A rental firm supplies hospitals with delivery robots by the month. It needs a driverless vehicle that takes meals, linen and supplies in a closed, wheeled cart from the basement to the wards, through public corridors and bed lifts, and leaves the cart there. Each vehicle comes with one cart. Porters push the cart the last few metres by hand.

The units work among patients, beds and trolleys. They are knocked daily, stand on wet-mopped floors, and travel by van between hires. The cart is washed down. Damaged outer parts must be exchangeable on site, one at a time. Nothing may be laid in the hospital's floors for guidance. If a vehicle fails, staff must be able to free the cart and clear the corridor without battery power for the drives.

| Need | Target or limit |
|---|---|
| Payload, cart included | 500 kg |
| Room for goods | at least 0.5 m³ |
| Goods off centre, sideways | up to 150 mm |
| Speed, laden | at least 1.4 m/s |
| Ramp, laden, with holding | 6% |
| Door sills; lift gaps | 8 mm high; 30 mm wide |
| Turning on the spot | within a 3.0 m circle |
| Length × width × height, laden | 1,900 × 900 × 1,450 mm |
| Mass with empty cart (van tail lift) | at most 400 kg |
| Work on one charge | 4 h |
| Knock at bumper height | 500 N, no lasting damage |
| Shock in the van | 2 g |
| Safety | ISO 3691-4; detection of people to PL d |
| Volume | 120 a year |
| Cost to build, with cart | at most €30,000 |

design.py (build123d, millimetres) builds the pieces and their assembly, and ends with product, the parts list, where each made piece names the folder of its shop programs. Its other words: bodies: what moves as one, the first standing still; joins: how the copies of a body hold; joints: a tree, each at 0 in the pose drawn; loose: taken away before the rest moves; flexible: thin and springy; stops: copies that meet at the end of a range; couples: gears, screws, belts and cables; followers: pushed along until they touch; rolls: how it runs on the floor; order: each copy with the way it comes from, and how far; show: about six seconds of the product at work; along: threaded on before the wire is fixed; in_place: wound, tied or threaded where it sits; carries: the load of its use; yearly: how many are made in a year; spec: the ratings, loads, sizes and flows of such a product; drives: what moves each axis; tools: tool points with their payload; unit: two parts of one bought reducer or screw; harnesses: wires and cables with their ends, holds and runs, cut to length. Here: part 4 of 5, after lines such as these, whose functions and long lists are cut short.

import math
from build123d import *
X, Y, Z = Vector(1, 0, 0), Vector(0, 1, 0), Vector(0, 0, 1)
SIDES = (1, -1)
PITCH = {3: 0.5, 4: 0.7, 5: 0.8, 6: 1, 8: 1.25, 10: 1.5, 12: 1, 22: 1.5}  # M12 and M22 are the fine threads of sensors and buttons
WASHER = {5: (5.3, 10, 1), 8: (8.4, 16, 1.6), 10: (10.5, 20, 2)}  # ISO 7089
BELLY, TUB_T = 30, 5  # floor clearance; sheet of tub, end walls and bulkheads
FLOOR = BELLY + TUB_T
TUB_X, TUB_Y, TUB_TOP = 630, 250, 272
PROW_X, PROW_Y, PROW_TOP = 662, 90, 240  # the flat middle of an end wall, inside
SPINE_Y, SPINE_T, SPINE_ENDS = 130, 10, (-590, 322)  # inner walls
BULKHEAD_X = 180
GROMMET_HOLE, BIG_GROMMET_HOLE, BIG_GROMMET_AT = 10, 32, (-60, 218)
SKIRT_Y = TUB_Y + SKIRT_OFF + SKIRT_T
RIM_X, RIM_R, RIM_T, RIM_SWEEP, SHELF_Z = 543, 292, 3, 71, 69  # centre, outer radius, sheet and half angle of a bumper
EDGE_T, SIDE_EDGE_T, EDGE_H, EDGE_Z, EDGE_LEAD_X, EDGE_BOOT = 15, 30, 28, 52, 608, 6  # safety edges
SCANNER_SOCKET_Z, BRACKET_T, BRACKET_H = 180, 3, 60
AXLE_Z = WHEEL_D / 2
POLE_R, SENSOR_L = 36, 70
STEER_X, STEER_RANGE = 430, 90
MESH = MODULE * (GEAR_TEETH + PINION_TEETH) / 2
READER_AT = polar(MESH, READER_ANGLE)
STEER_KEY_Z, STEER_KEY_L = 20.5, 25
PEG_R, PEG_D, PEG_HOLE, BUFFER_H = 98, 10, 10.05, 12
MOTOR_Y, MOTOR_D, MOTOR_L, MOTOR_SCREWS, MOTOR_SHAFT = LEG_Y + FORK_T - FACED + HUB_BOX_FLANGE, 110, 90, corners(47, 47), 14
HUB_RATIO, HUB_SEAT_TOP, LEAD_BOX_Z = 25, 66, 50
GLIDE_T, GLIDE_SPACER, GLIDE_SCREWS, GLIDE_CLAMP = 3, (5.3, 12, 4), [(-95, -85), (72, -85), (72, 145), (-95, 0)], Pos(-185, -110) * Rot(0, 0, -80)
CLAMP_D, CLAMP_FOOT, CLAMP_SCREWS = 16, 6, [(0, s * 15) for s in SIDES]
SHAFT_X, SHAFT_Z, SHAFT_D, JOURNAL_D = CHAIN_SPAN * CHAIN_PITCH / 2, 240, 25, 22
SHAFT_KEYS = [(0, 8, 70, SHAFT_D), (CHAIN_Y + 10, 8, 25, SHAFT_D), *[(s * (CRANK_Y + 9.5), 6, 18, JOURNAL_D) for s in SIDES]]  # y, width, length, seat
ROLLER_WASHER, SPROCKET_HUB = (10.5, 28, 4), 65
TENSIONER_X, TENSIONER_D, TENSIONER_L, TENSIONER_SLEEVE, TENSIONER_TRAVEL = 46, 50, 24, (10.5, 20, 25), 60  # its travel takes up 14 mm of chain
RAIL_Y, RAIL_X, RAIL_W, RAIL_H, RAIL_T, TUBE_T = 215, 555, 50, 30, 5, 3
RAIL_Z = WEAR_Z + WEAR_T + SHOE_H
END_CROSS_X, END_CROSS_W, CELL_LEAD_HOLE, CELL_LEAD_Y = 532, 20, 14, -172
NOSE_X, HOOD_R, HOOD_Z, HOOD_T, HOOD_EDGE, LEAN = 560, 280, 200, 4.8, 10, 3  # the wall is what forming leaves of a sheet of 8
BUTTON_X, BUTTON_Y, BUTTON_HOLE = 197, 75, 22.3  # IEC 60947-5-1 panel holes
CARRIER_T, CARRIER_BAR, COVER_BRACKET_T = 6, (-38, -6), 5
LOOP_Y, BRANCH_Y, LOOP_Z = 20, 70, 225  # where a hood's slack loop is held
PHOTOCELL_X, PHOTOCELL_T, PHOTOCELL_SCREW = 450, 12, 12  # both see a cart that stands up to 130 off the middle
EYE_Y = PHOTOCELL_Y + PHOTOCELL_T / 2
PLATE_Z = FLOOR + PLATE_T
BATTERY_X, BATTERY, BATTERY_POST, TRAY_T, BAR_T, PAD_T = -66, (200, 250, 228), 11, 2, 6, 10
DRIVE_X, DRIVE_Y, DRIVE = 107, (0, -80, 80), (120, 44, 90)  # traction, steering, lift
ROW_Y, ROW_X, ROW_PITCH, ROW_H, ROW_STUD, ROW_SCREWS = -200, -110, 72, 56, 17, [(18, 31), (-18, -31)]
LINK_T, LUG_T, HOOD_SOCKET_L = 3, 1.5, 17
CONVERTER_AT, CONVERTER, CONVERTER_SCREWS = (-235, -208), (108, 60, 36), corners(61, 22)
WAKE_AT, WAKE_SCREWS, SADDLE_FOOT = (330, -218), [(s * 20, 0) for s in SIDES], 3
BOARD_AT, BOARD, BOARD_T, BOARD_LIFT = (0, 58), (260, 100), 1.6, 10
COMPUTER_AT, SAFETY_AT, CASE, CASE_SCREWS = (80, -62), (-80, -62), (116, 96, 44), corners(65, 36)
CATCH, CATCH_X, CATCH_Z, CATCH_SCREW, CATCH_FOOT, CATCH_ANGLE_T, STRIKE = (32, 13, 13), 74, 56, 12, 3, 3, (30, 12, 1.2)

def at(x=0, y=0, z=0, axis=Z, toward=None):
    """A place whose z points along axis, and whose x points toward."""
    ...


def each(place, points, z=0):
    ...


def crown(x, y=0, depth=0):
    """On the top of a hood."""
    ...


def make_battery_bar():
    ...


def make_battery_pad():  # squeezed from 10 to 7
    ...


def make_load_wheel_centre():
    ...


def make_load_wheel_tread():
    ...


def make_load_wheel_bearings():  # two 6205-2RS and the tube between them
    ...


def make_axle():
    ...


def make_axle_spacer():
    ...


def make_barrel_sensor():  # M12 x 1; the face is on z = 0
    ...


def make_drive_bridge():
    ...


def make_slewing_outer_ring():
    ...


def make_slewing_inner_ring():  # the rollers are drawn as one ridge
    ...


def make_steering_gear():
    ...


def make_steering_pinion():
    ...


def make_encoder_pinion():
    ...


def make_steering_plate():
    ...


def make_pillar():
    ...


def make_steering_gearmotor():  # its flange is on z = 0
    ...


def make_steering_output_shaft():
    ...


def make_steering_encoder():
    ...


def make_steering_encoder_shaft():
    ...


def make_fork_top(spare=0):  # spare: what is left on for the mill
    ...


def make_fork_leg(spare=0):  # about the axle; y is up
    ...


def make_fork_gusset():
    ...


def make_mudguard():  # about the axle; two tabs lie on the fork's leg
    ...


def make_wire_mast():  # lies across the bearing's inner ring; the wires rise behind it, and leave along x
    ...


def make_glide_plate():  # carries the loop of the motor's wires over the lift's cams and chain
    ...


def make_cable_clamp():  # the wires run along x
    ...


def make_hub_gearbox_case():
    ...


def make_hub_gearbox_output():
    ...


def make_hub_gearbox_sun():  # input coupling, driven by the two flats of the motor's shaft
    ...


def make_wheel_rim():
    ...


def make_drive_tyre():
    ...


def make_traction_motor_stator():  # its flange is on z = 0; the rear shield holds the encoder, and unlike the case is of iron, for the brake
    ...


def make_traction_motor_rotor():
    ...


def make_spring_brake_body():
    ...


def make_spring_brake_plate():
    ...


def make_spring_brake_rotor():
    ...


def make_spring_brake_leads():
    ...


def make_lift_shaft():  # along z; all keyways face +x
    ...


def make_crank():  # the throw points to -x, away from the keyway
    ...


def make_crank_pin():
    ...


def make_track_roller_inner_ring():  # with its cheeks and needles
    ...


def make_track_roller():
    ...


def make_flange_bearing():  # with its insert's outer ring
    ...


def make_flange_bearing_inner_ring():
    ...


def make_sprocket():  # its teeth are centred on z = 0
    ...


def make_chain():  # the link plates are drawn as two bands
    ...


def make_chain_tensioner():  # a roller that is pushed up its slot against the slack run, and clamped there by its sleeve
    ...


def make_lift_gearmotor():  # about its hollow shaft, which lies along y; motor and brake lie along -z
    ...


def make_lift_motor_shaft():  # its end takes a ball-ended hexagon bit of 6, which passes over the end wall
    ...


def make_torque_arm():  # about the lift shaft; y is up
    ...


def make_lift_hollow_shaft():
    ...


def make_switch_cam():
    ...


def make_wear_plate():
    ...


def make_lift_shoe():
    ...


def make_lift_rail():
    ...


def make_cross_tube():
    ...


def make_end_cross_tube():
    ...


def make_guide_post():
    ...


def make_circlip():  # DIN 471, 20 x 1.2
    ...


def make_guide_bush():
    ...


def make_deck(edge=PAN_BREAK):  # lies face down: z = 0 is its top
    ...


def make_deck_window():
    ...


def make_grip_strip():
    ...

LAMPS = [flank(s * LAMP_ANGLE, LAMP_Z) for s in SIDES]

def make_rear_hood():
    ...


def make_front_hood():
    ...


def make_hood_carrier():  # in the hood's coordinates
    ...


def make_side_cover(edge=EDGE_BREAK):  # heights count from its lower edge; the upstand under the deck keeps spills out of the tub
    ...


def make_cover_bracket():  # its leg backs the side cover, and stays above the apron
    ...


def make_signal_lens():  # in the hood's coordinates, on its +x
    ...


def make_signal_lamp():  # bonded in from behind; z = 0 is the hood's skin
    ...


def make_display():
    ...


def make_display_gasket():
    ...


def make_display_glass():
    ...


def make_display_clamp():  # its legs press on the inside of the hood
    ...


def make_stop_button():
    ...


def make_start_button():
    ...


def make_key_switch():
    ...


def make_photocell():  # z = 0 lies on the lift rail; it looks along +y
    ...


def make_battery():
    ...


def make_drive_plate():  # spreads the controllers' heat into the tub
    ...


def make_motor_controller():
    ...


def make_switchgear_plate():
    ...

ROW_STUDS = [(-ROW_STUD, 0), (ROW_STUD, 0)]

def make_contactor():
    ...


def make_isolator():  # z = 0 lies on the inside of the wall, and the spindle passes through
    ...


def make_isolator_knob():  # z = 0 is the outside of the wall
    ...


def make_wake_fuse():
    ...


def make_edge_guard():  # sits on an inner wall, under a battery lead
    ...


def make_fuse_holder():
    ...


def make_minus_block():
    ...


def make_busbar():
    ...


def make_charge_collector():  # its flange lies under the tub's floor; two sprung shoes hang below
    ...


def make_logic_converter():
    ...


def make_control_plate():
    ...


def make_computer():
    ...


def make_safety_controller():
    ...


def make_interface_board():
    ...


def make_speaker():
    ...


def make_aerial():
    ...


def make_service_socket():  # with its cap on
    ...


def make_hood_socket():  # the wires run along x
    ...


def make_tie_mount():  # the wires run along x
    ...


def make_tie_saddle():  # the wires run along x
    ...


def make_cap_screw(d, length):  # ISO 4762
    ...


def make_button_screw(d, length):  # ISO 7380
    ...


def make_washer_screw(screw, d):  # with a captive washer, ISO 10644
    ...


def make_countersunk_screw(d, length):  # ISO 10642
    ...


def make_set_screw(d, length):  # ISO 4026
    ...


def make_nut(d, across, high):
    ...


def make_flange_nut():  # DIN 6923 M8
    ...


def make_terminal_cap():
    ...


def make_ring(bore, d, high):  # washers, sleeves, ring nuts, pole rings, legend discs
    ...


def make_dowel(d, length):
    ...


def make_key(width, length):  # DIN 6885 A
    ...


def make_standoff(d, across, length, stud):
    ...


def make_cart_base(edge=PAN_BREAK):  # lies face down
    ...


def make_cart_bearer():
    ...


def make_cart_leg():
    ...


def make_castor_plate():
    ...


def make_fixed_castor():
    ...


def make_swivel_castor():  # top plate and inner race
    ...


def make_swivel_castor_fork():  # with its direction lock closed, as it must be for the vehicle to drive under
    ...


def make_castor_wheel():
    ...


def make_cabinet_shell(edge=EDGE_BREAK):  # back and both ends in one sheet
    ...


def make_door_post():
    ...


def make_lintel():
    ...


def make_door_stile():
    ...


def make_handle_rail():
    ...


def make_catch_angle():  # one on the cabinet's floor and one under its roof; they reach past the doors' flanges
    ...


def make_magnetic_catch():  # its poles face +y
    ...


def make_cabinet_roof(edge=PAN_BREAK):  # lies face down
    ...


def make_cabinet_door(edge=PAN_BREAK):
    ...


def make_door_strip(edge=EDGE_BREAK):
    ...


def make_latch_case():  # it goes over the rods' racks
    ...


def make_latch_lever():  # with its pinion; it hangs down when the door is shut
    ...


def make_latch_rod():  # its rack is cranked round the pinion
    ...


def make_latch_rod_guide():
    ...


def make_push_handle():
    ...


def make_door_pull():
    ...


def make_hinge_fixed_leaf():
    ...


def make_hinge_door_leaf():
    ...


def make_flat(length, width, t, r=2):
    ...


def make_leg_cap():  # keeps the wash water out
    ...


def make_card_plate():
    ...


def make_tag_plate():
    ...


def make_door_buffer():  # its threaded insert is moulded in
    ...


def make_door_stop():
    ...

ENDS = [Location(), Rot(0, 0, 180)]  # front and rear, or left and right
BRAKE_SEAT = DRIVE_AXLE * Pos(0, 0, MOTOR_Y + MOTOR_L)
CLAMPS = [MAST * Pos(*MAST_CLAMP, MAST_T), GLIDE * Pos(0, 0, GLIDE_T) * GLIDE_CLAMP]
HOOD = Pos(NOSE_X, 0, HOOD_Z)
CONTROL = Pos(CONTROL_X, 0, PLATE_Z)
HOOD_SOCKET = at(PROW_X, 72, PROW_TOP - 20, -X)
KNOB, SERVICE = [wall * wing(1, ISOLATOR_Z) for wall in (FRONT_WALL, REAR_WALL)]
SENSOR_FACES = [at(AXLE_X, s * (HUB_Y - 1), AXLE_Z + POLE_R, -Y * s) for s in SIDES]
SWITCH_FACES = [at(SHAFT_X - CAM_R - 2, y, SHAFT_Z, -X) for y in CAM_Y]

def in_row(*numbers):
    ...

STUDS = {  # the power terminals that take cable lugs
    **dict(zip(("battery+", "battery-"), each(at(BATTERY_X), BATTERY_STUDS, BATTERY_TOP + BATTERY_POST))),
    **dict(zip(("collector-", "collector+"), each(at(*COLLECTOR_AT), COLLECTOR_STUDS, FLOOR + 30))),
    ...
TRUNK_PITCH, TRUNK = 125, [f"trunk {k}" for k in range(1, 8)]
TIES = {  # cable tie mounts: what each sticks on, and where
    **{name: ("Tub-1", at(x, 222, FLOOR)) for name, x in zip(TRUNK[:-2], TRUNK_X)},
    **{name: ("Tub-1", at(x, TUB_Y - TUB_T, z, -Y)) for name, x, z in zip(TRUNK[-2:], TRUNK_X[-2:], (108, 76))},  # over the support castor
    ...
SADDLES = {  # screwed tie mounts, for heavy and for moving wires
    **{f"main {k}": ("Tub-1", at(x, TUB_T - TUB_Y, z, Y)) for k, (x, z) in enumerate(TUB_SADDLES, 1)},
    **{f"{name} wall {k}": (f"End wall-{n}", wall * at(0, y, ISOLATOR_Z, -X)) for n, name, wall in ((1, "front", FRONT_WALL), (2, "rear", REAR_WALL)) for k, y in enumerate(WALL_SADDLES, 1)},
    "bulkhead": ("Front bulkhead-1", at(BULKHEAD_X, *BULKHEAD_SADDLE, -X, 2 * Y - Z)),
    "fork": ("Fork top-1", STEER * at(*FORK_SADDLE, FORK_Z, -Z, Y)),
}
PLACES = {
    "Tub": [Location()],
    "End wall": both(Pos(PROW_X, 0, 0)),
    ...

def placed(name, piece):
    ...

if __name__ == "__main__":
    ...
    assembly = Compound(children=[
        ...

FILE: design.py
        *placed("Load wheel centre", make_load_wheel_centre()),  # Load wheel centre
        *placed("Load wheel tread", make_load_wheel_tread()),  # Load wheel tread
        *placed("Load wheel bearings", make_load_wheel_bearings()),  # Load wheel bearings
        *placed("Pole ring", make_ring(62.05, 82, 8)),  # Pole ring
        *placed("Axle", make_axle()),  # Axle
        *placed("Axle spacer", make_axle_spacer()),  # Axle spacer
        *placed("Axle washer", make_ring(10.5, 36, 3)),  # Axle washer
        *placed("Axle screw", make_cap_screw(10, 20)),  # Axle screw
        *placed("Wheel encoder", make_barrel_sensor()),  # Wheel encoder
        *placed("Lift switch", make_barrel_sensor()),  # Lift switch
        *placed("Sensor nut", make_nut(12, 18, 6)),  # Sensor nut
        *placed("Drive bridge", make_drive_bridge()),  # Drive bridge
        *placed("Bridge screw", make_cap_screw(8, 25)),  # Bridge screw
        *placed("Slewing bearing outer ring", make_slewing_outer_ring()),  # Slewing bearing outer ring
        *placed("Slewing bearing inner ring", make_slewing_inner_ring()),  # Slewing bearing inner ring
        *placed("Outer ring screw", make_cap_screw(5, 25)),  # Outer ring screw
        *placed("Steering gear", make_steering_gear()),  # Steering gear
        *placed("Inner ring screw", make_cap_screw(5, 30)),  # Inner ring screw
        *placed("Stop peg", make_dowel(PEG_D, 40)),  # Stop peg
        *placed("Steering buffer", make_ring(13, 20, BUFFER_H - 1)),  # Steering buffer
        *placed("Steering buffer sleeve", make_ring(8.2, 13, BUFFER_H)),  # Steering buffer sleeve
        *placed("Buffer screw", make_cap_screw(8, 20)),  # Buffer screw
        *placed("Wire mast", make_wire_mast()),  # Wire mast
        *placed("Mast screw", make_button_screw(5, 30)),  # Mast screw
        *placed("Glide plate", make_glide_plate()),  # Glide plate
        *placed("Glide spacer", make_ring(*GLIDE_SPACER)),  # Glide spacer
        *placed("Glide plate screw", make_button_screw(5, 16)),  # Glide plate screw
        *placed("Cable clamp", make_cable_clamp()),  # Cable clamp
        *placed("Clamp screw", make_cap_screw(4, 16)),  # Clamp screw
        *placed("Fork top", make_fork_top()),  # Fork top
        *placed("Fork leg", make_fork_leg()),  # Fork leg
        *placed("Fork gusset", make_fork_gusset()),  # Fork gusset
        *placed("Fork screw", make_cap_screw(8, 25)),  # Fork screw
        *placed("Mudguard", make_mudguard()),  # Mudguard
        *placed("Mudguard screw", make_button_screw(5, 10)),  # Mudguard screw
        *placed("Hub gearbox case", make_hub_gearbox_case()),  # Hub gearbox case
        *placed("Hub gearbox output", make_hub_gearbox_output()),  # Hub gearbox output
        *placed("Hub gearbox sun", make_hub_gearbox_sun()),  # Hub gearbox sun
        *placed("Gearbox screw", make_cap_screw(8, 20)),  # Gearbox screw
        *placed("Wheel rim", make_wheel_rim()),  # Wheel rim
        *placed("Drive tyre", make_drive_tyre()),  # Drive tyre
        *placed("Wheel screw", make_cap_screw(8, 20)),  # Wheel screw
        *placed("Traction motor stator", make_traction_motor_stator()),  # Traction motor stator
        *placed("Traction motor rotor", make_traction_motor_rotor()),  # Traction motor rotor
        *placed("Motor screw", make_cap_screw(6, 16)),  # Motor screw
        *placed("Brake key", make_key(5, 16)),  # Brake key
        *placed("Brake body", make_spring_brake_body()),  # Brake body
        *placed("Brake plate", make_spring_brake_plate()),  # Brake plate
        *placed("Brake rotor", make_spring_brake_rotor()),  # Brake rotor
        *placed("Brake leads", make_spring_brake_leads()),  # Brake leads
        *placed("Brake screw", make_cap_screw(5, 50)),  # Brake screw
        *placed("Pillar", make_pillar()),  # Pillar
        *placed("Upper pillar screw", make_cap_screw(8, 25)),  # Upper pillar screw
        *placed("Lower pillar screw", make_cap_screw(8, 20)),  # Lower pillar screw
        *placed("Steering plate", make_steering_plate()),  # Steering plate
        *placed("Steering gearmotor", make_steering_gearmotor()),  # Steering gearmotor
        *placed("Steering output shaft", make_steering_output_shaft()),  # Steering output shaft
        *placed("Steering motor screw", make_cap_screw(5, 16)),  # Steering motor screw
        *placed("Pinion key", make_key(5, STEER_KEY_L)),  # Pinion key
        *placed("Steering pinion", make_steering_pinion()),  # Steering pinion
        *placed("Steering encoder", make_steering_encoder()),  # Steering encoder
        *placed("Steering encoder shaft", make_steering_encoder_shaft()),  # Steering encoder shaft
        *placed("Encoder screw", make_cap_screw(4, 12)),  # Encoder screw
        *placed("Encoder pinion", make_encoder_pinion()),  # Encoder pinion
        *placed("Pinion set screw", make_set_screw(4, 8)),  # Pinion set screw
        *placed("Lift shaft", make_lift_shaft()),  # Lift shaft
        *placed("Gearmotor key", make_key(*SHAFT_KEYS[0][1:3])),  # Gearmotor key
        *placed("Sprocket key", make_key(*SHAFT_KEYS[1][1:3])),  # Sprocket key
        *placed("Crank key", make_key(*SHAFT_KEYS[2][1:3])),  # Crank key
        *placed("Lift gearmotor", make_lift_gearmotor()),  # Lift gearmotor
        *placed("Lift motor shaft", make_lift_motor_shaft()),  # Lift motor shaft
        *placed("Lift hollow shaft", make_lift_hollow_shaft()),  # Lift hollow shaft
        *placed("Torque arm", make_torque_arm()),  # Torque arm
        *placed("Lift motor screw", make_washer_screw(make_cap_screw(8, 20), 8)),  # Lift motor screw
        *placed("Flange bearing", make_flange_bearing()),  # Flange bearing
        *placed("Flange bearing inner ring", make_flange_bearing_inner_ring()),  # Flange bearing inner ring
        *placed("Bearing set screw", make_set_screw(6, 6)),  # Bearing set screw
        *placed("Bearing screw", make_washer_screw(make_cap_screw(10, 25), 10)),  # Bearing screw
        *placed("Sprocket", make_sprocket()),  # Sprocket
        *placed("Chain", make_chain()),  # Chain
        *placed("Chain tensioner", make_chain_tensioner()),  # Chain tensioner
        *placed("Tensioner sleeve", make_ring(*TENSIONER_SLEEVE)),  # Tensioner sleeve
        *placed("Tensioner cheek", make_ring(*ROLLER_WASHER)),  # Tensioner cheek
        *placed("Tensioner nut", make_nut(10, 16, 8.4)),  # Tensioner nut
        *placed("Tensioner screw", make_washer_screw(make_cap_screw(10, 55), 10)),  # Tensioner screw
        *placed("Crank", make_crank()),  # Crank
        *placed("Switch cam", make_switch_cam()),  # Switch cam
        *placed("Hub set screw", make_set_screw(6, 10)),  # Hub set screw
        *placed("Crank pin", make_crank_pin()),  # Crank pin
        *placed("Track roller inner ring", make_track_roller_inner_ring()),  # Track roller inner ring
        *placed("Track roller", make_track_roller()),  # Track roller
        *placed("Roller washer", make_ring(*ROLLER_WASHER)),  # Roller washer
        *placed("Roller screw", make_cap_screw(10, 50)),  # Roller screw
        *placed("Guide bush", make_guide_bush()),  # Guide bush
        *placed("Bush screw", make_cap_screw(5, 16)),  # Bush screw
        *placed("Guide post", make_guide_post()),  # Guide post
        *placed("Post circlip", make_circlip()),  # Post circlip
        *placed("Post screw", make_washer_screw(make_cap_screw(8, 20), 8)),  # Post screw
        *placed("Lift rail", make_lift_rail()),  # Lift rail
        *placed("Cross tube", make_cross_tube()),  # Cross tube
        *placed("End cross tube", make_end_cross_tube()),  # End cross tube
        *placed("Lift shoe", make_lift_shoe()),  # Lift shoe
        *placed("Wear plate", make_wear_plate()),  # Wear plate
        *placed("Wear plate screw", make_countersunk_screw(5, 16)),  # Wear plate screw
        *placed("Hood carrier", make_hood_carrier()),  # Hood carrier
        *placed("Cover bracket", make_cover_bracket()),  # Cover bracket
        *placed("Side cover", make_side_cover()),  # Side cover
        *placed("Cover screw", make_button_screw(5, 8)),  # Cover screw
        *placed("Deck", make_deck()),  # Deck
        *placed("Deck screw", make_button_screw(5, 8)),  # Deck screw
        *placed("Deck window", make_deck_window()),  # Deck window
        *placed("Grip strip", make_grip_strip()),  # Grip strip
        *placed("Front hood", make_front_hood()),  # Front hood
        *placed("Rear hood", make_rear_hood()),  # Rear hood
        *placed("Hood screw", make_button_screw(5, 12)),  # Hood screw
        *placed("Signal lens", make_signal_lens()),  # Signal lens
        *placed("Signal lamp", make_signal_lamp()),  # Signal lamp
        *placed("Display", make_display()),  # Display
        *placed("Display glass", make_display_glass()),  # Display glass
        *placed("Display gasket", make_display_gasket()),  # Display gasket
        *placed("Display clamp", make_display_clamp()),  # Display clamp
        *placed("Display screw", make_button_screw(4, 8)),  # Display screw
        *placed("Stop disc", make_ring(BUTTON_HOLE, 64, 1)),  # Stop disc
        *placed("Stop button", make_stop_button()),  # Stop button
        *placed("Front start button", make_start_button()),  # Front start button
        *placed("Rear start button", make_start_button()),  # Rear start button
        *placed("Key switch", make_key_switch()),  # Key switch
        *placed("Button nut", make_ring(22, 29, 6)),  # Button nut
        *placed("Cart photocell", make_photocell()),  # Cart photocell
        *placed("Photocell screw", make_cap_screw(3, 16)),  # Photocell screw
        *placed("Battery", make_battery()),  # Battery
        *placed("Battery pad", make_battery_pad()),  # Battery pad
        *placed("Battery bar", make_battery_bar()),  # Battery bar
        *placed("Battery bar screw", make_cap_screw(5, 16)),  # Battery bar screw
        *placed("Edge guard", make_edge_guard()),  # Edge guard
        *placed("Drive plate", make_drive_plate()),  # Drive plate
        *placed("Motor controller", make_motor_controller()),  # Motor controller
        *placed("Switchgear plate", make_switchgear_plate()),  # Switchgear plate
        *placed("Isolator", make_isolator()),  # Isolator
        *placed("Isolator screw", make_button_screw(4, 8)),  # Isolator screw
        *placed("Isolator knob", make_isolator_knob()),  # Isolator knob
        *placed("Knob screw", make_button_screw(4, 12)),  # Knob screw
        *placed("Main fuse", make_fuse_holder()),  # Main fuse
        *placed("Fuse holder", make_fuse_holder()),  # Fuse holder
        *placed("Contactor", make_contactor()),  # Contactor
        *placed("Minus block", make_minus_block()),  # Minus block
        *placed("Busbar", make_busbar()),  # Busbar
        *placed("Busbar nut", make_flange_nut()),  # Busbar nut
        *placed("Terminal nut", make_flange_nut()),  # Terminal nut
        *placed("Terminal cap", make_terminal_cap()),  # Terminal cap
        *placed("Charge collector", make_charge_collector()),  # Charge collector
        *placed("Wake fuse", make_wake_fuse()),  # Wake fuse
        *placed("Wake fuse screw", make_button_screw(4, 8)),  # Wake fuse screw
        *placed("Logic converter", make_logic_converter()),  # Logic converter
        *placed("Control plate", make_control_plate()),  # Control plate
        *placed("Computer", make_computer()),  # Computer
        *placed("Safety controller", make_safety_controller()),  # Safety controller
        *placed("Equipment screw", make_button_screw(5, 10)),  # Equipment screw
        *placed("Floor screw", make_washer_screw(make_button_screw(5, 12), 5)),  # Floor screw
        *placed("Collector screw", make_button_screw(5, 10)),  # Collector screw
        *placed("Board standoff", make_standoff(3, 5.5, BOARD_LIFT, 5)),  # Board standoff
        *placed("Interface board", make_interface_board()),  # Interface board
        *placed("Board screw", make_cap_screw(3, 6)),  # Board screw
        *placed("Speaker", make_speaker()),  # Speaker
        *placed("Aerial", make_aerial()),  # Aerial
        *placed("Service socket", make_service_socket()),  # Service socket
        *placed("Wing screw", make_button_screw(4, 8)),  # Wing screw
        *placed("Hood socket", make_hood_socket()),  # Hood socket
        *placed("Tie mount", make_tie_mount()),  # Tie mount
        *placed("Tie saddle", make_tie_saddle()),  # Tie saddle
        *placed("Saddle screw", make_button_screw(4, 8)),  # Saddle screw
        *placed("Cart base", make_cart_base()),  # Cart base
        *placed("Cart bearer", make_cart_bearer()),  # Cart bearer
        *placed("Cart leg", make_cart_leg()),  # Cart leg
        *placed("Leg cap", make_leg_cap()),  # Leg cap
        *placed("Castor plate", make_castor_plate()),  # Castor plate
        *placed("Swivel castor", make_swivel_castor()),  # Swivel castor
        *placed("Swivel castor fork", make_swivel_castor_fork()),  # Swivel castor fork
        *placed("Swivel castor wheel", make_castor_wheel()),  # Swivel castor wheel
        *placed("Fixed castor", make_fixed_castor()),  # Fixed castor
        *placed("Fixed castor wheel", make_castor_wheel()),  # Fixed castor wheel
        *placed("Castor screw", make_washer_screw(make_cap_screw(10, 16), 10)),  # Castor screw
        *placed("Cabinet shell", make_cabinet_shell()),  # Cabinet shell
        *placed("Door post", make_door_post()),  # Door post
        *placed("Lintel", make_lintel()),  # Lintel
        *placed("Handle rail", make_handle_rail()),  # Handle rail
        *placed("Cabinet roof", make_cabinet_roof()),  # Cabinet roof
        *placed("Push handle", make_push_handle()),  # Push handle
        *placed("Card plate", make_card_plate()),  # Card plate
        *placed("Tag plate", make_tag_plate()),  # Tag plate
        *placed("Door buffer", make_door_buffer()),  # Door buffer
        *placed("Door buffer screw", make_button_screw(6, 8)),  # Door buffer screw
        *placed("Door stop", make_door_stop()),  # Door stop
        *placed("Door stop nut", make_nut(6, 10, 5.2)),  # Door stop nut
        *placed("Catch angle", make_catch_angle()),  # Catch angle
        *placed("Magnetic catch", make_magnetic_catch()),  # Magnetic catch
        *placed("Catch screw", make_cap_screw(3, 8)),  # Catch screw
        *placed("Strike plate", make_flat(*STRIKE)),  # Strike plate
        *placed("Cabinet door", make_cabinet_door()),  # Cabinet door
        *placed("Door stile", make_door_stile()),  # Door stile
        *placed("Door pull", make_door_pull()),  # Door pull
        *placed("Door strip", make_door_strip()),  # Door strip
        *placed("Latch case", make_latch_case()),  # Latch case
        *placed("Latch lever", make_latch_lever()),  # Latch lever
        *placed("Latch rod", make_latch_rod()),  # Latch rod
        *placed("Latch rod guide", make_latch_rod_guide()),  # Latch rod guide
        *placed("Hinge fixed leaf", make_hinge_fixed_leaf()),  # Hinge fixed leaf
        *placed("Hinge door leaf", make_hinge_door_leaf()),  # Hinge door leaf
    ])


# ---------------------------------------------------------------- Product
STAINLESS, STEEL, ALUMINIUM = "stainless steel 304", "mild steel S235", "aluminium 6061-T6"
LOCKED = ", with thread lock"  # set screws, and screws from M5 up
PATCHED = ", with nylon patch"  # small screws, and those on or in plastics
A2 = {"material": STAINLESS, "finish": "stainless steel"}  # the cart is washed
SCANNER = "safety laser scanner 190 degrees, 24 V 19 W"
LOAD_WHEEL = "polyurethane wheel 200 x 50, bore 25, ball-bearing, cast iron, 850 kg"
SLEWING = "bolted crossed roller bearing 80 x 165 x 22, static 50.9 kN"
HUB_GEARBOX = "planetary wheel gearbox 25:1, 250 N m, with taper roller bearings and lip seal"
TRACTION_MOTOR = "brushless servo motor 24 V 1250 W, 3850 rpm, 3.1 N m, with encoder"
BRAKE = "spring-applied brake 5 N m, 24 V, bore 14, 103 x 42.8"
STEERING_MOTOR = "brushless planetary gear motor 24 V 150 W, 50:1, 18 N m, with encoder"
STEERING_ENCODER = "absolute multiturn encoder 58 mm, RS-485, 24 V"
LIFT_MOTOR = "brushless bevel planetary gear motor 24 V 250 W, 400:1, 220 N m, hollow shaft 25, with brake, hand release, hexagon for hand drive, and encoder"
FLANGE_UNIT = "two-bolt flange ball bearing, sealed, bore 25, static 7.85 kN"
TRACK_ROLLER = "yoke track roller NATR17, needle bearing 17 x 40 x 21"
BUFFER = "rubber buffer 20 x 12, bonded to a steel sleeve of bore 8"
SENSOR_NUT = "ISO4035 M12x1"
PANEL = "operator display with five keys, 24 V 2 W, CAN"
SWIVEL_CASTOR = "stainless swivel castor 200 x 40 with brake and direction lock, plate 137 x 105, 300 kg"
SUPPORT_CASTOR = "low twin-wheel swivel castor 40, cast nylon, height 60, stem M12 x 25, 250 kg"
FIXED_CASTOR = "stainless fixed castor 200 x 40, plate 137 x 105, 300 kg"
HINGE = "stainless weld-on hinge 60 mm"
DOOR_LATCH = "stainless weld-on rod latch, rack and pinion with detent, two rods 10, throw 18, with lever and guides"


def made(folder, material, finish):
    return {"folder": folder, "material": material, "finish": finish}


def unit(name, material, finish, grams, *threads):
    return {"bought": name, "material": material, "finish": finish, "grams": grams, **({"threads": list(threads)} if threads else {})}


def point(place, z=0):
    return [round(v, 3) for v in (place * Pos(0, 0, z)).position]


def way(place):
    return [round(v, 5) for v in place.z_axis.direction]


def male(d, z0, z1):
    return {"male": True, "d": d, "pitch": PITCH[d], "from": [0, 0, z0], "to": [0, 0, z1]}


def washer_screw(head, d, length, grams):
    return unit(f"{head} screw M{d} x {length}, class 10.9, with captive washer" + LOCKED, "steel", "blackened steel", grams, male(d, 0, WASHER[d][2] - length))


def female(d, mouth, depth):
    return {"male": False, "d": d, "pitch": PITCH[d], "from": point(mouth), "to": point(mouth, -depth)}


def tapped(d, points, face, depth):
    return [female(d, p, depth) for p in each(face, points)]


def studs(points, top, length):
    return [{**thread, "male": True} for thread in tapped(8, points, at(z=top), length)]


ROW_THREADS = studs(ROW_STUDS, ROW_H + 16, 16)
FLANGE_NUT = unit("serrated flange nut M8, class 8, zinc plated, DIN 6923", "steel", "zinc steel", 8, female(8, at(z=8), 8))
HEAVY_WASHER = unit("heavy hardened washer M10, DIN 6340", "steel C45", "blackened steel", 17)


def every(*names):
    """The copies of pieces; the name of one copy stands for itself."""
    return [copy for name in names for copy in ([f"{name}-{k + 1}" for k in range(len(PLACES[name]))] if name in PLACES else [name])]


def some(name, *numbers):
    return [f"{name}-{k}" for k in numbers]


def mount(name):
    return f"Tie mount-{list(TIES).index(name) + 1}" if name in TIES else f"Tie saddle-{list(SADDLES).index(name) + 1}"


def close_studs(travel, *names):
    """Nuts, then caps, on these power terminals."""
    return [step for piece in ("Terminal nut", "Terminal cap") for step in fit(travel, *some(piece, *[list(STUDS).index(name) + 1 for name in names]))]


def mounts(*hosts):
    return [mount(name) for name, (host, _) in TIES.items() if host in hosts]


UNDER_LEDGES = [[mount("encoder tie")], [mount(name) for name in TRUNK[-2:]]]


def put(direction, travel, *names):
    return [{"put": every(*names), "from": list(direction), "travel": travel}]


def fit(travel, *names):
    """Copies that each come in along their own z, such as screws; from the other side if travel is negative."""
    steps = {}
    for copy in every(*names):
        name, _, number = copy.rpartition("-")
        steps.setdefault(tuple(way(PLACES[name][int(number) - 1])), []).append(copy)
    return [step for direction, copies in steps.items() for step in put(Vector(direction) * math.copysign(1, travel), abs(travel), *copies)]


def bench(name, first, *steps):
    """A group that is built aside."""
    return [{"group": name, "steps": [{"put": every(first)}, *[step for run in steps for step in run]]}]


def joined(how, base, *names):
    return [[copy, base, how] for copy in every(*names)]


def paired(how, first, *second):
    return [[a, b, how] for a, b in zip(every(first), every(*second))]


def hinge(name, on, place, moves=None, **more):
    return {"name": name, "type": "hinge", "on": on, "moves": moves or name, "at": point(place), "axis": way(place), **more}


AT_EACH_CRANK = ("Crank", "Crank key", "Hub set screw", "Crank pin", "Track roller inner ring", "Roller washer", "Roller screw", "Flange bearing inner ring", "Bearing set screw")
ON_DOOR = {1: every("Door strip", "Latch case", "Latch rod guide"), 2: every("Door pull")}


def lift_shaft_group(name, k, *middle):
    pair = (2 * k - 1, 2 * k)
    return bench(name, f"Lift shaft-{k}", *middle,
                 *[put(Y * s, 130, f"Flange bearing-{n}", f"Flange bearing inner ring-{n}") for n, s in zip(pair, SIDES)],
                 fit(20, f"Sprocket key-{k}"), fit(70, f"Sprocket-{k}"), fit(20, *some("Crank key", *pair)), fit(40, *some("Crank", *pair)), fit(25, *some("Hub set screw", *pair, 4 + k)),
                 fit(20, *some("Crank pin", *pair)), *[fit(40, f"Track roller inner ring-{n}", f"Track roller-{n}") for n in pair], fit(20, *some("Roller washer", *pair)), fit(60, *some("Roller screw", *pair)))


def hood_group(name, hood, k, *more):
    return bench(name, hood, fit(20, f"Stop disc-{k}"), fit(60, f"Stop button-{k}"), fit(-40, f"Button nut-{k}"),
                 fit(-20, *some("Signal lamp", 2 * k - 1, 2 * k)), put(X * SIDES[k - 1], 30, *some("Signal lens", 2 * k - 1, 2 * k)), put(-Z, 170, *mounts(f"{hood}-1")), *more)


# Supply rails and what hangs on them. The heavy wires are of silicone for 180 C: 16 mm2 carries 100 A, and 10 mm2 carries 75 A.
#   MAIN    battery, 25.6 V, through the 80 A fuse beside it and the isolator in the front scanner slot (harness Isolator)
#   BAT     MAIN behind the 60 A fuse; charged through the collector and the charge contactor, 50 A; the battery reports on CAN (Drive bus)
#   DRIVE   BAT behind two contactors in series, 55 A; each controller limits the current to what its motor and wires bear
#           motor controller 1: traction motor 52 A and its encoder (Traction)
#           motor controller 2: steering motor 8 A, its encoder and the absolute encoder (Steering)
#           motor controller 3: lift motor 13 A, its encoder and brake (Lift)
#   AUX     through a diode each: MAIN behind the 7.5 A fuse, the charge shoe behind its 5 A fuse, and the service socket;
#           so a charger or a service lead wakes a vehicle whose battery has shut itself off
#           key at ON: the board's relay feeds the logic converter. OFF: nothing is fed
#           key held at PUSH against its spring: only the traction brake is fed, through the third contacts of both stop buttons, and lifts
#   +24V    the logic converter behind the board's own fuse and polarity guard; 3.5 A (Switchgear)
#           scanners, on a fuse each, and safety edges (Front trunk, Rear trunk); stop buttons, display, Rear hood);
#           wheel encoders (Wheels); lift switches and the controllers' logic (Drive bus); computer and safety controller (their links)
#   +5V, +3V3  made on the interface board for its CAN node, 0.1 A
# Stopping, all by the safety controller
#   scanner: RUN falls and the drives brake on their ramp; at rest, or as soon as the wheel encoders leave the ramp, STO_A and STO_B fall and BRAKE_SAFE opens
#   stop button or safety edge: these fall at once, and both contactors with them; EDM1 and EDM2, their mirror contacts, must close before a new start
#   the traction brake's current runs from the controller (BRAKE_REQ) through the safety relay (BRAKE_SAFE) to the coil, so either of them applies it
#   FIELD1 to FIELD6 pick one of eight scanner fields by speed, curve, lift position, and the computer's call to dock
#   the lift moves only at standstill; the fields then take in the front of the scanners' slots, so a hand seen there drops STO_A and STO_B, and the lift's brake holds; the slots' sides lie behind the 190 degrees of view, and need guards
#   docking, with the field cut back, is held to 0.1 m/s: 5 mm of delay and 3 of braking, within the 10 mm that a nose safety edge gives
#   in curves the two wheel encoders hold speed x rate of turn under 0.7 m/s2, a fifth of what tips the rated load over a support castor;
#   it stops if they disagree with the traction and steering encoders, as when a wheel slips or lifts
# With a cart aboard and no power: draw the rear hood back (four screws), hold the lift brake's lever, and turn the hexagon in the motor's shaft 200 times
SOCKETS = {  # the nets at the pins of the interface board's plugs
    "J1": "BAT_FUSED SHOE SWITCHED GND GND LOGIC".split(),
    "J2": "K1 GND TEST_A EDM1 K2 GND TEST_B EDM2 +24V CHARGE".split(),
    "J3": "CANH CANL GND +24V STO_A STO_B RUN BRAKE_REQ BRAKE GND +24V GND RAISED +24V GND LOWERED".split(),
    "J4": "TEST_A LINK_A TEST_B LINK_B +24V LEFT +24V RIGHT +24V GND CART_F +24V GND CANH CANL +24V START KEY_FEED KEY PUSH_LINK".split(),
    "J5": "LINK_A STOP_A LINK_B STOP_B +24V LEFT +24V RIGHT +24V GND CART_R +24V START PUSH_LINK PUSH GND".split(),
    "J6": "FEED_F GND OSSD1_F OSSD2_F SCAN_FA SCAN_FB FIELD1 FIELD2 FIELD3 FIELD4 FIELD5 FIELD6 EDGE_F GND EDGE_L GND GND GND".split(),
    "J7": "FEED_R GND OSSD1_R OSSD2_R SCAN_RA SCAN_RB FIELD1 FIELD2 FIELD3 FIELD4 FIELD5 FIELD6 EDGE_B GND EDGE_R GND SERVICE GND CANH CANL GND GND".split(),
    "J8": "+24V GND LEFT_A LEFT_B +24V GND RIGHT_A RIGHT_B".split(),
    "J9": "+24V OSSD1_R OSSD2_R EDGE_B EDGE_R STOP_A STOP_B FIELD1 FIELD2 TEST_A TEST_B START GND OSSD1_F OSSD2_F EDGE_F EDGE_L K1 K2 LEFT_A LEFT_B RIGHT_A RIGHT_B GND".split(),
    "J10": "+24V GND CANH CANL GND GND SCAN_FA SCAN_FB GND SCAN_RA SCAN_RB GND".split(),  # the only plug of 12 ways; each data pair has its own return
    "J12": "FIELD3 FIELD4 FIELD5 FIELD6 RAISED LOWERED CART_F CART_R EDM1 EDM2 STO_A STO_B RUN BRAKE_REQ BRAKE_SAFE GND CANH CANL".split(),
}
PHASES = (("U", "black"), ("V", "brown"), ("W", "grey"))
FEEDBACK = (("SUPPLY", "brown"), ("0V", "white"), ("DATA+", "green"), ("DATA-", "yellow"))  # serial encoders on RS-485
M8_SENSOR_PINS = (1, 3, 4)  # plus, 0 V and output of a three-pole M8 sensor plug to IEC 61076-2-104 and IEC 60947-5-2


def socket(ref):
    return {"board": "Interface board-1", "ref": ref, "keyed": "label"}


def end(on, by, place, **more):
    """The wires leave along the place's z, and the pins run along its x."""
    return {"on": on, "by": by, "at": point(place), "out": way(place), "row": way(place * at(axis=X)), **more}


def lug(on, stud, angle):
    return {"on": on, "by": "ring M8", "at": point(STUDS[stud]), "out": way(STUDS[stud] * Rot(0, 0, angle) * at(axis=X)), "row": way(STUDS[stud])}


def over_wall(stud, tie):
    return {"via": ["battery", 84, [STUDS[stud].position.X, -SPINE_Y, TUB_TOP + 11], tie], "cover": "sleeve"}


def controller(k, x, by, **more):
    return end(f"Motor controller-{k}", by, at(DRIVE_X + x, DRIVE_Y[k - 1], PLATE_Z + DRIVE[2], Z, Y), **more)


def bus_terminals(k, side):
    """The supply is looped through the controllers: in at one side, out at the other."""
    return end(f"Motor controller-{k}", "ferrule", at(DRIVE_X + 44, DRIVE_Y[k - 1] + 10 * side, PLATE_Z + DRIVE[2]), pitch=12)


def bus_wires(plus, minus, amps):
    return [["DRIVE", plus, "in.1", "10 mm2 silicone red", amps], ["GND", minus, "in.2", "10 mm2 silicone blue", amps]]


def tied(high, *names):
    places = {name: place for name, (_, place) in {**TIES, **SADDLES}.items()}
    return {name: {"tie": mount(name), "at": point(places[name], high), "along": way(places[name] * at(axis=X))} for name in names}


def clamped(k):
    return {"by": f"Cable clamp-{k}", "after": f"Cable clamp-{k}", "at": point(CLAMPS[k - 1], CLAMP_D / 2), "along": way(CLAMPS[k - 1] * at(axis=X))}


def spot(x, y, z, along, **more):
    return {"at": [x, y, z], "along": list(along), **more}


def signal(net, start, to):
    amps = 1.1 if net.startswith(("BRAKE", "PUSH", "KEY_FEED")) else 0.5
    return [net, start, to, "AWG22 flex " + {"+24V": "red", "GND": "blue", "CANH": "yellow", "CANL": "green"}.get(net, "white"), amps]


def signals(ref, start, first, *ends, skip=0):
    """Wires from the pins of a socket in turn, from pin first on, to ends given as (name, pin count or pin numbers); CAN has a cable of its own."""
    pins = [f"{name}.{k}" for name, ways in ends for k in (range(1, ways + 1) if isinstance(ways, int) else ways)]
    return [signal(SOCKETS[ref][skip + k - 1], f"{start}.{k}", pin) for k, pin in enumerate(pins, first) if "CAN" != SOCKETS[ref][skip + k - 1][:3]]


def can_pair(start, to, first, last):
    return {"kind": "2x0.25 twisted robot cable", "d": 4.2, "from": start, "to": to, "cores": [["CANH", str(first), str(last), "yellow", 0.05], ["CANL", str(first + 1), str(last + 1), "green", 0.05]]}


def bus_socket(k, side):
    """Each controller has one socket for the bus to come in and one for it to go on, so that a contact takes one wire."""
    return end(f"Motor controller-{k}", "Micro-Fit 2x4", at(DRIVE_X - 42, DRIVE_Y[k - 1] + 11 * side, PLATE_Z + DRIVE[2], Z, Y), keyed="label")


def bus_link(number, after, k, to, pins):
    return {"name": f"Bus link {number}", "after": after, "ends": {"out": bus_socket(k, -1), "in": to}, "runs": [["out", 105, "in"]],
            "wires": signals("J3", "out", 1, ("in", pins)), "cables": [can_pair("out", "in", 1, 1)]}


def motor_wires(size, amps, *brake):
    phases = [[net, f"power.{k}", f"motor.{k}", f"{size} silicone {colour}", amps] for k, (net, colour) in enumerate(PHASES, 1)]
    return phases + [[net, f"plug.{k}", pin, "AWG22 flex white", 1.1] for k, net, pin in zip((5, 6), ("BRAKE+", "BRAKE-"), brake)]


def encoder_cable(to, first=0):
    """Screened, since it runs beside the motor's leads."""
    return {"kind": "4x0.14 screened robot cable", "d": 4.4, "from": "plug", "to": to,
            "cores": [[f"{to.upper()}_{net}", str(first + k), str(k), colour, 0.1] for k, (net, colour) in enumerate(FEEDBACK, 1)]}


def scanner_cable(ref):
    colours = "brown blue white green pink yellow black grey red violet grey-pink red-blue".split()
    return [{"kind": "12x0.14 screened cable", "d": 6, "from": ref, "to": "scanner", "cores": [[SOCKETS[ref][k], str(k + 1), str(k + 1), c, 0.8 if k < 2 else 0.05] for k, c in enumerate(colours)]}]


def inline(tie, by, mates, side):
    """One half of a plug pair that is tied to a mount."""
    return end(mount(tie), by, TIES[tie][1] * at(0, 0, 9, X * side), mates=mates)


def edge_sockets(name, k):
    return {kind: inline(f"{kind} plug {k}", "Micro-Fit 2", f"{name} {kind} edge.plug", -1) for kind in ("nose", "side")}


def edge_leads(name, k):
    """A safety edge's lead is threaded through its grommet before the housing goes on."""
    turn, ties = ENDS[k - 1], [f"{name.lower()} shelf {n}" for n in (1, 2)]
    routes = [("nose", 12, at(RIM_X + RIM_R, 0, EDGE_Z, -X), ties, [48, ties[1], 80, ties[0], 125, *[point(turn * Pos(PROW_X + x, 0, EDGE_Z)) for x in (12, -10)]]),
              ("side", 14, at(EDGE_LEAD_X, SKIRT_Y - EDGE_BOOT, EDGE_Z + 4, -Y), [], [(104, 79)[k - 1], point(turn * Pos(EDGE_LEAD_X, TUB_Y - 10, EDGE_Z + 4))])]
    return [{"name": f"{name} {kind} edge", "after": "Side safety edge-2",
             "ends": {"edge": end(f"{kind.title()} safety edge-{k}", "lead", turn * lead, pitch=1.6),
                      "plug": {**inline(f"{kind} plug {k}", "Micro-Fit 2", f"{name} trunk.{kind}", 1), "fitted_in_place": True}},
             "holds": tied(7, *holds), "runs": [["edge", *via, "plug"]], "wires": signals(f"J{5 + k}", "edge", 1, ("plug", 2), skip=skip)}
            for kind, skip, lead, holds, via in routes]

def hood_harness(name, k, ref, plug, to_plug, pins, release, ends=(), runs=(), cables=()):
    """release: the brake release's nets before and after the stop button, each with its far end."""
    turn, hood = ENDS[k - 1], ENDS[k - 1] * HOOD
    on = lambda *p: point(turn * Pos(*p))
    h1, h2, h3, h4, h5 = ties = [f"{name.lower()} hood {n}" for n in range(1, 6)]
    edge = NOSE_X + CARRIER_BAR[1] + 6
    return {"name": f"{name} hood", "after": f"@{name.lower()} hood",
            "ends": {"plug": plug, "stop": end(f"Stop button-{k}", "spring", hood * crown(BUTTON_X, 0, 30) * at(-10, axis=-X), pitch=3),
                     **{side: end(f"Signal lamp-{2 * k - 1 + n}", "lead", hood * LAMPS[n] * at(z=-15, axis=-Z), pitch=3) for n, side in enumerate(("lamp a", "lamp b"))},
                     "start": end(f"{name} start button-1", "spring", hood * crown(BUTTON_X, -BUTTON_Y, 30) * at(-10, axis=-X), pitch=3),
                     "cell": end(f"Cart photocell-{k}", "M8 3", turn * at(PHOTOCELL_X + 17, EYE_Y, RAIL_Z + RAIL_H / 2, X, Z)), **dict(ends)},
            "holds": {**tied(10, f"{name.lower()} loop", *ties),
                      **{hold: spot(*on(x, y, RAIL_Z - 2), Y, tie=f"Hood carrier-{k}") for hold, x, y in (("carrier", edge, LOOP_Y), ("branch", edge, BRANCH_Y), ("cell tie", edge - 3, -BRANCH_Y))}},
            "runs": [{"via": [f"{name.lower()} loop", *to_plug, "plug"], "cover": "braid"}, {"via": [f"{name.lower()} loop", 300, on(604, -100, 290), "carrier", 50, "branch", 125, h1], "cover": "braid"},
                     {"via": ["branch", 200, on(556, 78, 374), on(551, 10, 373), "cell tie", 170, on(560, -150, 370), on(END_CROSS_X, CELL_LEAD_Y, RAIL_Z + RAIL_H / 2), "cell"], "cover": "sleeve"},
                     [h1, 90, h2, 140, "lamp a"], [h1, 120, h3, 80, h4, 135, h5, 140, "lamp b"], [h3, 70, "stop"], [h4, 70, "start"], *runs],
            "wires": signals(ref, "plug", 1, ("stop", 4), *[(lamp, 2) for lamp in ("lamp a", "lamp b")[::SIDES[k - 1]]], ("cell", M8_SENSOR_PINS), *pins)
            + [signal(net, far, f"stop.{pin}") for pin, (net, far) in enumerate(release, 5)], "cables": list(cables)}


MOTOR_LEADS = at(STEER_X, MOTOR_Y + LEAD_BOX_Z, AXLE_Z + MOTOR_D / 2 + 8)
COMPUTER_TOP, SAFETY_TOP = each(CONTROL, (COMPUTER_AT, SAFETY_AT), CASE[2])
MAIN_HOLDS = list(SADDLES)[:7]
HARNESSES = [
    {"name": "Battery plus", "after": "Battery-1", "ends": {"battery": lug("Battery-1", "battery+", -90), "fuse": lug("Main fuse-1", "main in", 180)},
     "holds": tied(10, "plus tie"), "runs": [over_wall("battery+", "plus tie"), {"via": ["plus tie", 190, [-170, -190, 140], "fuse"], "cover": "sleeve"}],
     "wires": [["CELLS", "battery.1", "fuse.1", "16 mm2 silicone red", 60]]},
    {"name": "Battery minus", "after": "Battery-1", "ends": {"battery": lug("Battery-1", "battery-", -90), "block": lug("Minus block-1", "minus a", -130)},
     "holds": tied(10, "minus tie"), "runs": [over_wall("battery-", "minus tie"), ["minus tie", 270, [90, -228, 122], "block"]], "wires": [["GND", "battery.1", "block.1", "16 mm2 silicone blue", 60]]},
    {"name": "Isolator", "after": "Floor screw-1",
     "ends": {"fuse": lug("Main fuse-1", "main out", -55), "branch": lug("Fuse holder-1", "branch", -45), "in": lug("Isolator-1", "isolator in", 180), "out": lug("Isolator-1", "isolator out", 180)},
     "holds": tied(16.5, *MAIN_HOLDS),
     "runs": [["fuse", 150, [-50, -232, 135], "main 1"], ["branch", 110, "main 1"], {"via": [*[step for name, free in zip(MAIN_HOLDS, (141, 136, 155, 146, 185)) for step in (name, free)], "front wall 1", 116, "front wall 2"], "cover": "braid"},
              ["front wall 2", 120, "in"], ["front wall 2", 120, "out"]],
     "wires": [["CELLS_FUSED", "fuse.1", "in.1", "16 mm2 silicone red", 60], ["MAIN", "out.1", "branch.1", "16 mm2 silicone red", 60]]},
    {"name": "Charge plus", "after": "Floor screw-1", "ends": {"shoe": lug("Charge collector-1", "collector+", 225), "contactor": lug("Contactor-3", "charge in", 0)},
     "runs": [["shoe", 86, "contactor"]], "wires": [["CHARGE+", "shoe.1", "contactor.1", "10 mm2 silicone red", 50]]},
    {"name": "Charge minus", "after": "Floor screw-1", "ends": {"shoe": lug("Charge collector-1", "collector-", 195), "block": lug("Minus block-1", "minus b", 50)},
     "runs": [["shoe", 165, [255, -160, 80], "block"]], "wires": [["GND", "shoe.1", "block.1", "10 mm2 silicone blue", 50]]},
    {"name": "Charge link", "after": "Floor screw-1", "ends": {"contactor": lug("Contactor-3", "charge out", -130), "bar": lug("Contactor-1", "fused+", 50)},
     "runs": [["contactor", 260, [185, -225, 125], [130, -195, 145], [70, -168, 120], "bar"]], "wires": [["BAT", "contactor.1", "bar.1", "10 mm2 silicone red", 50]]},
    {"name": "Wake link", "after": "Floor screw-1", "ends": {"contactor": lug("Contactor-3", "charge in", -50), "fuse": end("Wake fuse-1", "spade 4.8", at(*WAKE_AT, FLOOR) * Pos(-7, 0, 22))},
     "runs": [["contactor", 70, "fuse"]], "wires": [["CHARGE+", "contactor.1", "fuse.1", "AWG18 red", 3.5]]},
    {"name": "Drive supply", "after": "Floor screw-1", "ends": {"plus": lug("Contactor-2", "drives+", 80), "minus": lug("Minus block-1", "minus a", 100), "in": bus_terminals(2, -1)},
     "holds": {"window": spot(146, -135, 135, Y + 2 * Z)}, "runs": [["plus", 75, "window"], ["minus", 75, "window"], {"via": ["window", 145, [150, -105, 180], "in"], "cover": "sleeve"}], "wires": bus_wires("plus.1", "minus.1", 55)},
    *[{"name": f"Drive link {k}", "after": "Floor screw-1", "ends": {"out": bus_terminals(a, 1), "in": bus_terminals(b, -1)}, "runs": [["out", 95, "in"]], "wires": bus_wires("out.1", "out.2", amps)}
      for k, a, b, amps in ((1, 2, 1, 55), (2, 1, 3, 13))],
    {"name": "Switchgear", "after": "Floor screw-5",
     "ends": {"J1": socket("J1"), "J2": socket("J2"), "converter": end("Logic converter-1", "Mini-Fit 2x2", at(*CONVERTER_AT, FLOOR + CONVERTER[2]) * Pos(40, 0)),
              "wake": end("Wake fuse-1", "spade 4.8", at(*WAKE_AT, FLOOR) * at(-7, 8, 12, Y)),
              **{name: end(on, "spade 4.8", in_row(k)[0] * at(0, 18, 32, Y), pitch=9) for name, on, k in (("fuse", "Fuse holder-1", 1), ("minus", "Minus block-1", 4))},
              **{f"coil {n}": end(f"Contactor-{n}", "lead", in_row(k)[0] * at(0, 27, 24, Y), pitch=2) for n, k in enumerate((2, 3, 5), 1)}},
     "holds": {"board": spot(-370, 5, 125, X - Y), **tied(10, *[f"row {k}" for k in range(1, 6)])},
     "runs": [["J1", 65, "board"], ["J2", 85, "board"], {"via": ["board", 300, [-325, -90, 110], [-275, -140, 85], "row 1", 116, "row 2"], "cover": "braid"},
              ["row 2", ROW_PITCH, "row 3", 2 * ROW_PITCH, "row 4", ROW_PITCH, "row 5", 60, "coil 3"], ["row 1", 95, "converter"], ["row 5", 140, "wake"],
              ["row 2", 60, "fuse"], ["row 3", 60, "coil 1"], ["row 4", 68, "coil 2"], ["row 4", 65, "minus"]],
     "wires": [["BAT_FUSED", "fuse.1", "J1.1", "AWG18 red", 4], ["SHOE", "wake.1", "J1.2", "AWG18 red", 3.5], ["SWITCHED", "J1.3", "converter.1", "AWG18 red", 4],
               ["GND", "minus.1", "converter.2", "AWG18 blue", 4], ["GND", "minus.2", "J1.4", "AWG18 blue", 1.1],
               ["LOGIC", "J1.6", "converter.3", "AWG18 red", 3.5], ["GND", "J1.5", "converter.4", "AWG18 blue", 3.5],
               *signals("J2", "J2", 1, ("coil 1", 4), ("coil 2", 4), ("coil 3", 2))]},
    {"name": "Traction", "after": "Bridge screw-1",
     "ends": {"motor": end("Traction motor stator-1", "lead", MOTOR_LEADS, pitch=7), "power": controller(1, 16, "ferrule", pitch=12), "plug": controller(1, -12, "Micro-Fit 2x3"),
              "feedback": end("Traction motor stator-1", "lead", MOTOR_LEADS * Pos(0, 11), pitch=2), "brake": end("Brake leads-1", "lead", BRAKE_SEAT * at(0, -66.3, 22, -Y), pitch=1.8),
              "release": inline("brake plug", "Micro-Fit 3", "Drive bus.release", 1)},
     "holds": {**tied(17, "fork", "bulkhead"), "mast": clamped(1), "glide": clamped(2), "split": spot(DRIVE_X + 22, -4, 200, X - Y / 2 + 1.5 * Z)},
     "runs": [["motor", 65, "fork"], ["feedback", 73, "fork"], ["brake", 125, "fork"], ["fork", 190, [431, 12, 216], [436, -20, 262], "mast"],
              {"via": ["mast", 520, [376, 114, 302], [258, 138, 302], [206, 12, 302], "glide", 215, [210, -150, 298], [165, -110, 282], "bulkhead", 83, "split"], "cover": "braid"},
              ["split", 68, "power"], ["split", 74, "plug"], ["bulkhead", 110, "release"]],
     "wires": motor_wires("10 mm2", 52) + [signal("BRAKE_REQ", "plug.5", "release.1"), signal("BRAKE", "release.2", "brake.1"), signal("GND", "release.3", "brake.2")],
     "cables": [encoder_cable("feedback")]},
    {"name": "Steering", "after": "Bridge screw-1",
     "ends": {"power": controller(2, 16, "ferrule", pitch=12), "plug": controller(2, -12, "Micro-Fit 2x4"),
              **{name: end("Steering gearmotor-1", "lead", at(STEER_X - 32, -MESH, z, -X), pitch=3.5) for name, z in (("motor", 120), ("feedback", 105))},
              "encoder": end("Steering encoder-1", "lead", at(STEER_X + READER_AT[0], READER_AT[1] - 29, 182, -Y), pitch=2)},
     "holds": {**tied(10, "steering"), **tied(8, "encoder tie"), "split": spot(DRIVE_X + 6, -76, 195, X + 2 * Z)},
     "runs": [["motor", 170, "steering"], ["feedback", 175, "steering"], ["encoder", 138, "encoder tie", 245, [350, -160, 145], "steering"],
              {"via": ["steering", 192, [BULKHEAD_X + 2, *BIG_GROMMET_AT], "split"], "cover": "braid"}, ["split", 65, "power"], ["split", 62, "plug"]],
     "wires": motor_wires("1.5 mm2", 8), "cables": [encoder_cable("feedback"), encoder_cable("encoder", 4)]},
    {"name": "Lift", "after": "Bearing screw-1",
     "ends": {"power": controller(3, 16, "ferrule", pitch=12), "plug": controller(3, -12, "Micro-Fit 2x3"),
              **{name: end("Lift gearmotor-1", "lead", at(-SHAFT_X - x, 44, SHAFT_Z, Y, Z), pitch=pitch) for name, x, pitch in (("motor", 120, 4.5), ("feedback", 140, 2))}},
     "holds": {**tied(11, "lift motor", "lift 1", "lift 2"), "split": spot(DRIVE_X - 2, 112, 182, Y)},
     "runs": [["motor", 120, "lift motor"], ["feedback", 120, "lift motor"], {"via": ["lift motor", 222, [-275, 135, 115], "lift 1", 202, "lift 2", 145, [95, 152, 150], "split"], "cover": "braid"}, ["split", 64, "power"], ["split", 59, "plug"]],
     "wires": motor_wires("2.5 mm2", 13, "feedback.5", "feedback.6"), "cables": [encoder_cable("feedback")]},
    {"name": "Drive bus", "after": "Sensor nut-4",
     "ends": {"J3": socket("J3"), "drive 3": bus_socket(3, 1), "release": inline("brake plug", "Micro-Fit 3", "Traction.release", -1),
              **{f"switch {k}": end(f"Lift switch-{k}", "lead", p * Pos(0, 0, SENSOR_L), pitch=1.6) for k, p in enumerate(SWITCH_FACES, 1)}},
     "holds": {**tied(10, "bus 1", "bus 2", "bus 3"), "split": spot(DRIVE_X - 28, 126, 150, Z)},
     "runs": [{"via": ["J3", 260, [-365, 100, 110], [-315, 140, 80], "bus 1", 110, "bus 2", 110, "bus 3", 172, [80, 140, 85], "split"], "cover": "braid"},
              ["split", 85, [72, 109, 178], "drive 3"], ["split", 160, "switch 1"], ["split", 140, "switch 2"], ["split", 170, [125, 112, 212], "release"]],
     "cables": [can_pair("J3", "drive 3", 1, 1)],
     "wires": signals("J3", "J3", 1, ("drive 3", 7), ("release", 3), ("switch 1", 3), ("switch 2", 3))},
    bus_link(1, "Sensor nut-4", 3, bus_socket(1, 1), 7), bus_link(2, "Sensor nut-4", 1, bus_socket(2, 1), 7),
    bus_link(3, "Battery-1", 2, end("Battery-1", "Micro-Fit 3", at(BATTERY_X + BATTERY[0] / 2, -105, 225, X)), 3),
    {"name": "Front trunk", "after": "Side safety edge-2",
     "ends": {"J4": socket("J4"), "J6": socket("J6"), "hood": end("End wall-1", "Micro-Fit 2x10", HOOD_SOCKET * at(HOOD_SOCKET_L / 2, 0, 6, X), drawn="Hood socket-1", mates="Front hood.plug"),
              "scanner": end("Laser scanner-1", "M12 12", at(PROW_X - 2, 0, SCANNER_SOCKET_Z, -X, Z), exit=[0, 1, 0]), **edge_sockets("Front", 1)},
     "holds": {**tied(12, *TRUNK, "riser"), **tied(7, "nose edge"), "board": spot(-380, 104, 145, 2 * X + Y)},
     "runs": [["J4", 135, "board"], ["J6", 100, "board"],
              {"via": ["board", 235, [-310, 170, 110], *[step for pair in zip(TRUNK, [TRUNK_PITCH] * 4 + [145, 131, 100]) for step in pair], "riser", 235, "hood"], "cover": "braid"},
              ["riser", 270, [610, 170, 182], [635, 90, 180], "scanner"], [TRUNK[-1], 125, "side"], [TRUNK[-1], 165, "nose edge", 100, "nose"]],
     "wires": signals("J4", "J4", 1, ("hood", 20)) + signals("J6", "J6", 13, ("nose", 2), ("side", 2)), "cables": [*scanner_cable("J6"), can_pair("J4", "hood", 14, 14)]},
    {"name": "Rear trunk", "after": "Side safety edge-2",
     "ends": {"J7": socket("J7"), "scanner": end("Laser scanner-2", "M12 12", at(2 - PROW_X, 0, SCANNER_SOCKET_Z, X)), **edge_sockets("Rear", 2),
              "service": end("Service socket-1", "Micro-Fit 2x2", SERVICE * at(z=-TUB_T - 1, axis=-Z))},
     "holds": {**tied(7, "side edge"), **tied(12.5, "rear wall 1", "rear wall 2")},
     "runs": [["J7", 190, "scanner"], ["J7", 140, "nose"], ["J7", 140, "rear wall 1", 116, "rear wall 2", 130, "side edge", 50, "side"], ["rear wall 2", 145, "service"]],
     "wires": signals("J7", "J7", 13, ("nose", 2), ("side", 2)) + [["SERVICE", "J7.17", "service.1", "AWG20 flex red", 3.5], ["GND", "J7.18", "service.2", "AWG20 flex blue", 3.5]],
     "cables": [*scanner_cable("J7"), can_pair("J7", "service", 19, 3)]},
    {"name": "Wheels", "after": "Sensor nut-4",
     "ends": {"J8": socket("J8"), **{f"wheel {k}": end(f"Wheel encoder-{k}", "lead", p * Pos(0, 0, SENSOR_L), pitch=1.5) for k, p in enumerate(SENSOR_FACES, 1)}},
     "runs": [{"via": ["J8", 130, "wheel 1"], "cover": "sleeve"}, {"via": ["J8", 185, "wheel 2"], "cover": "sleeve"}], "wires": signals("J8", "J8", 1, ("wheel 1", 4), ("wheel 2", 4))},
    {"name": "Safety link", "after": "Floor screw-1", "ends": {"J9": socket("J9"), "safety": end("Safety controller-1", "Micro-Fit 2x12", SAFETY_TOP * Pos(20, 10))},
     "runs": [["J9", 120, "safety"]], "wires": signals("J9", "J9", 1, ("safety", 24))},
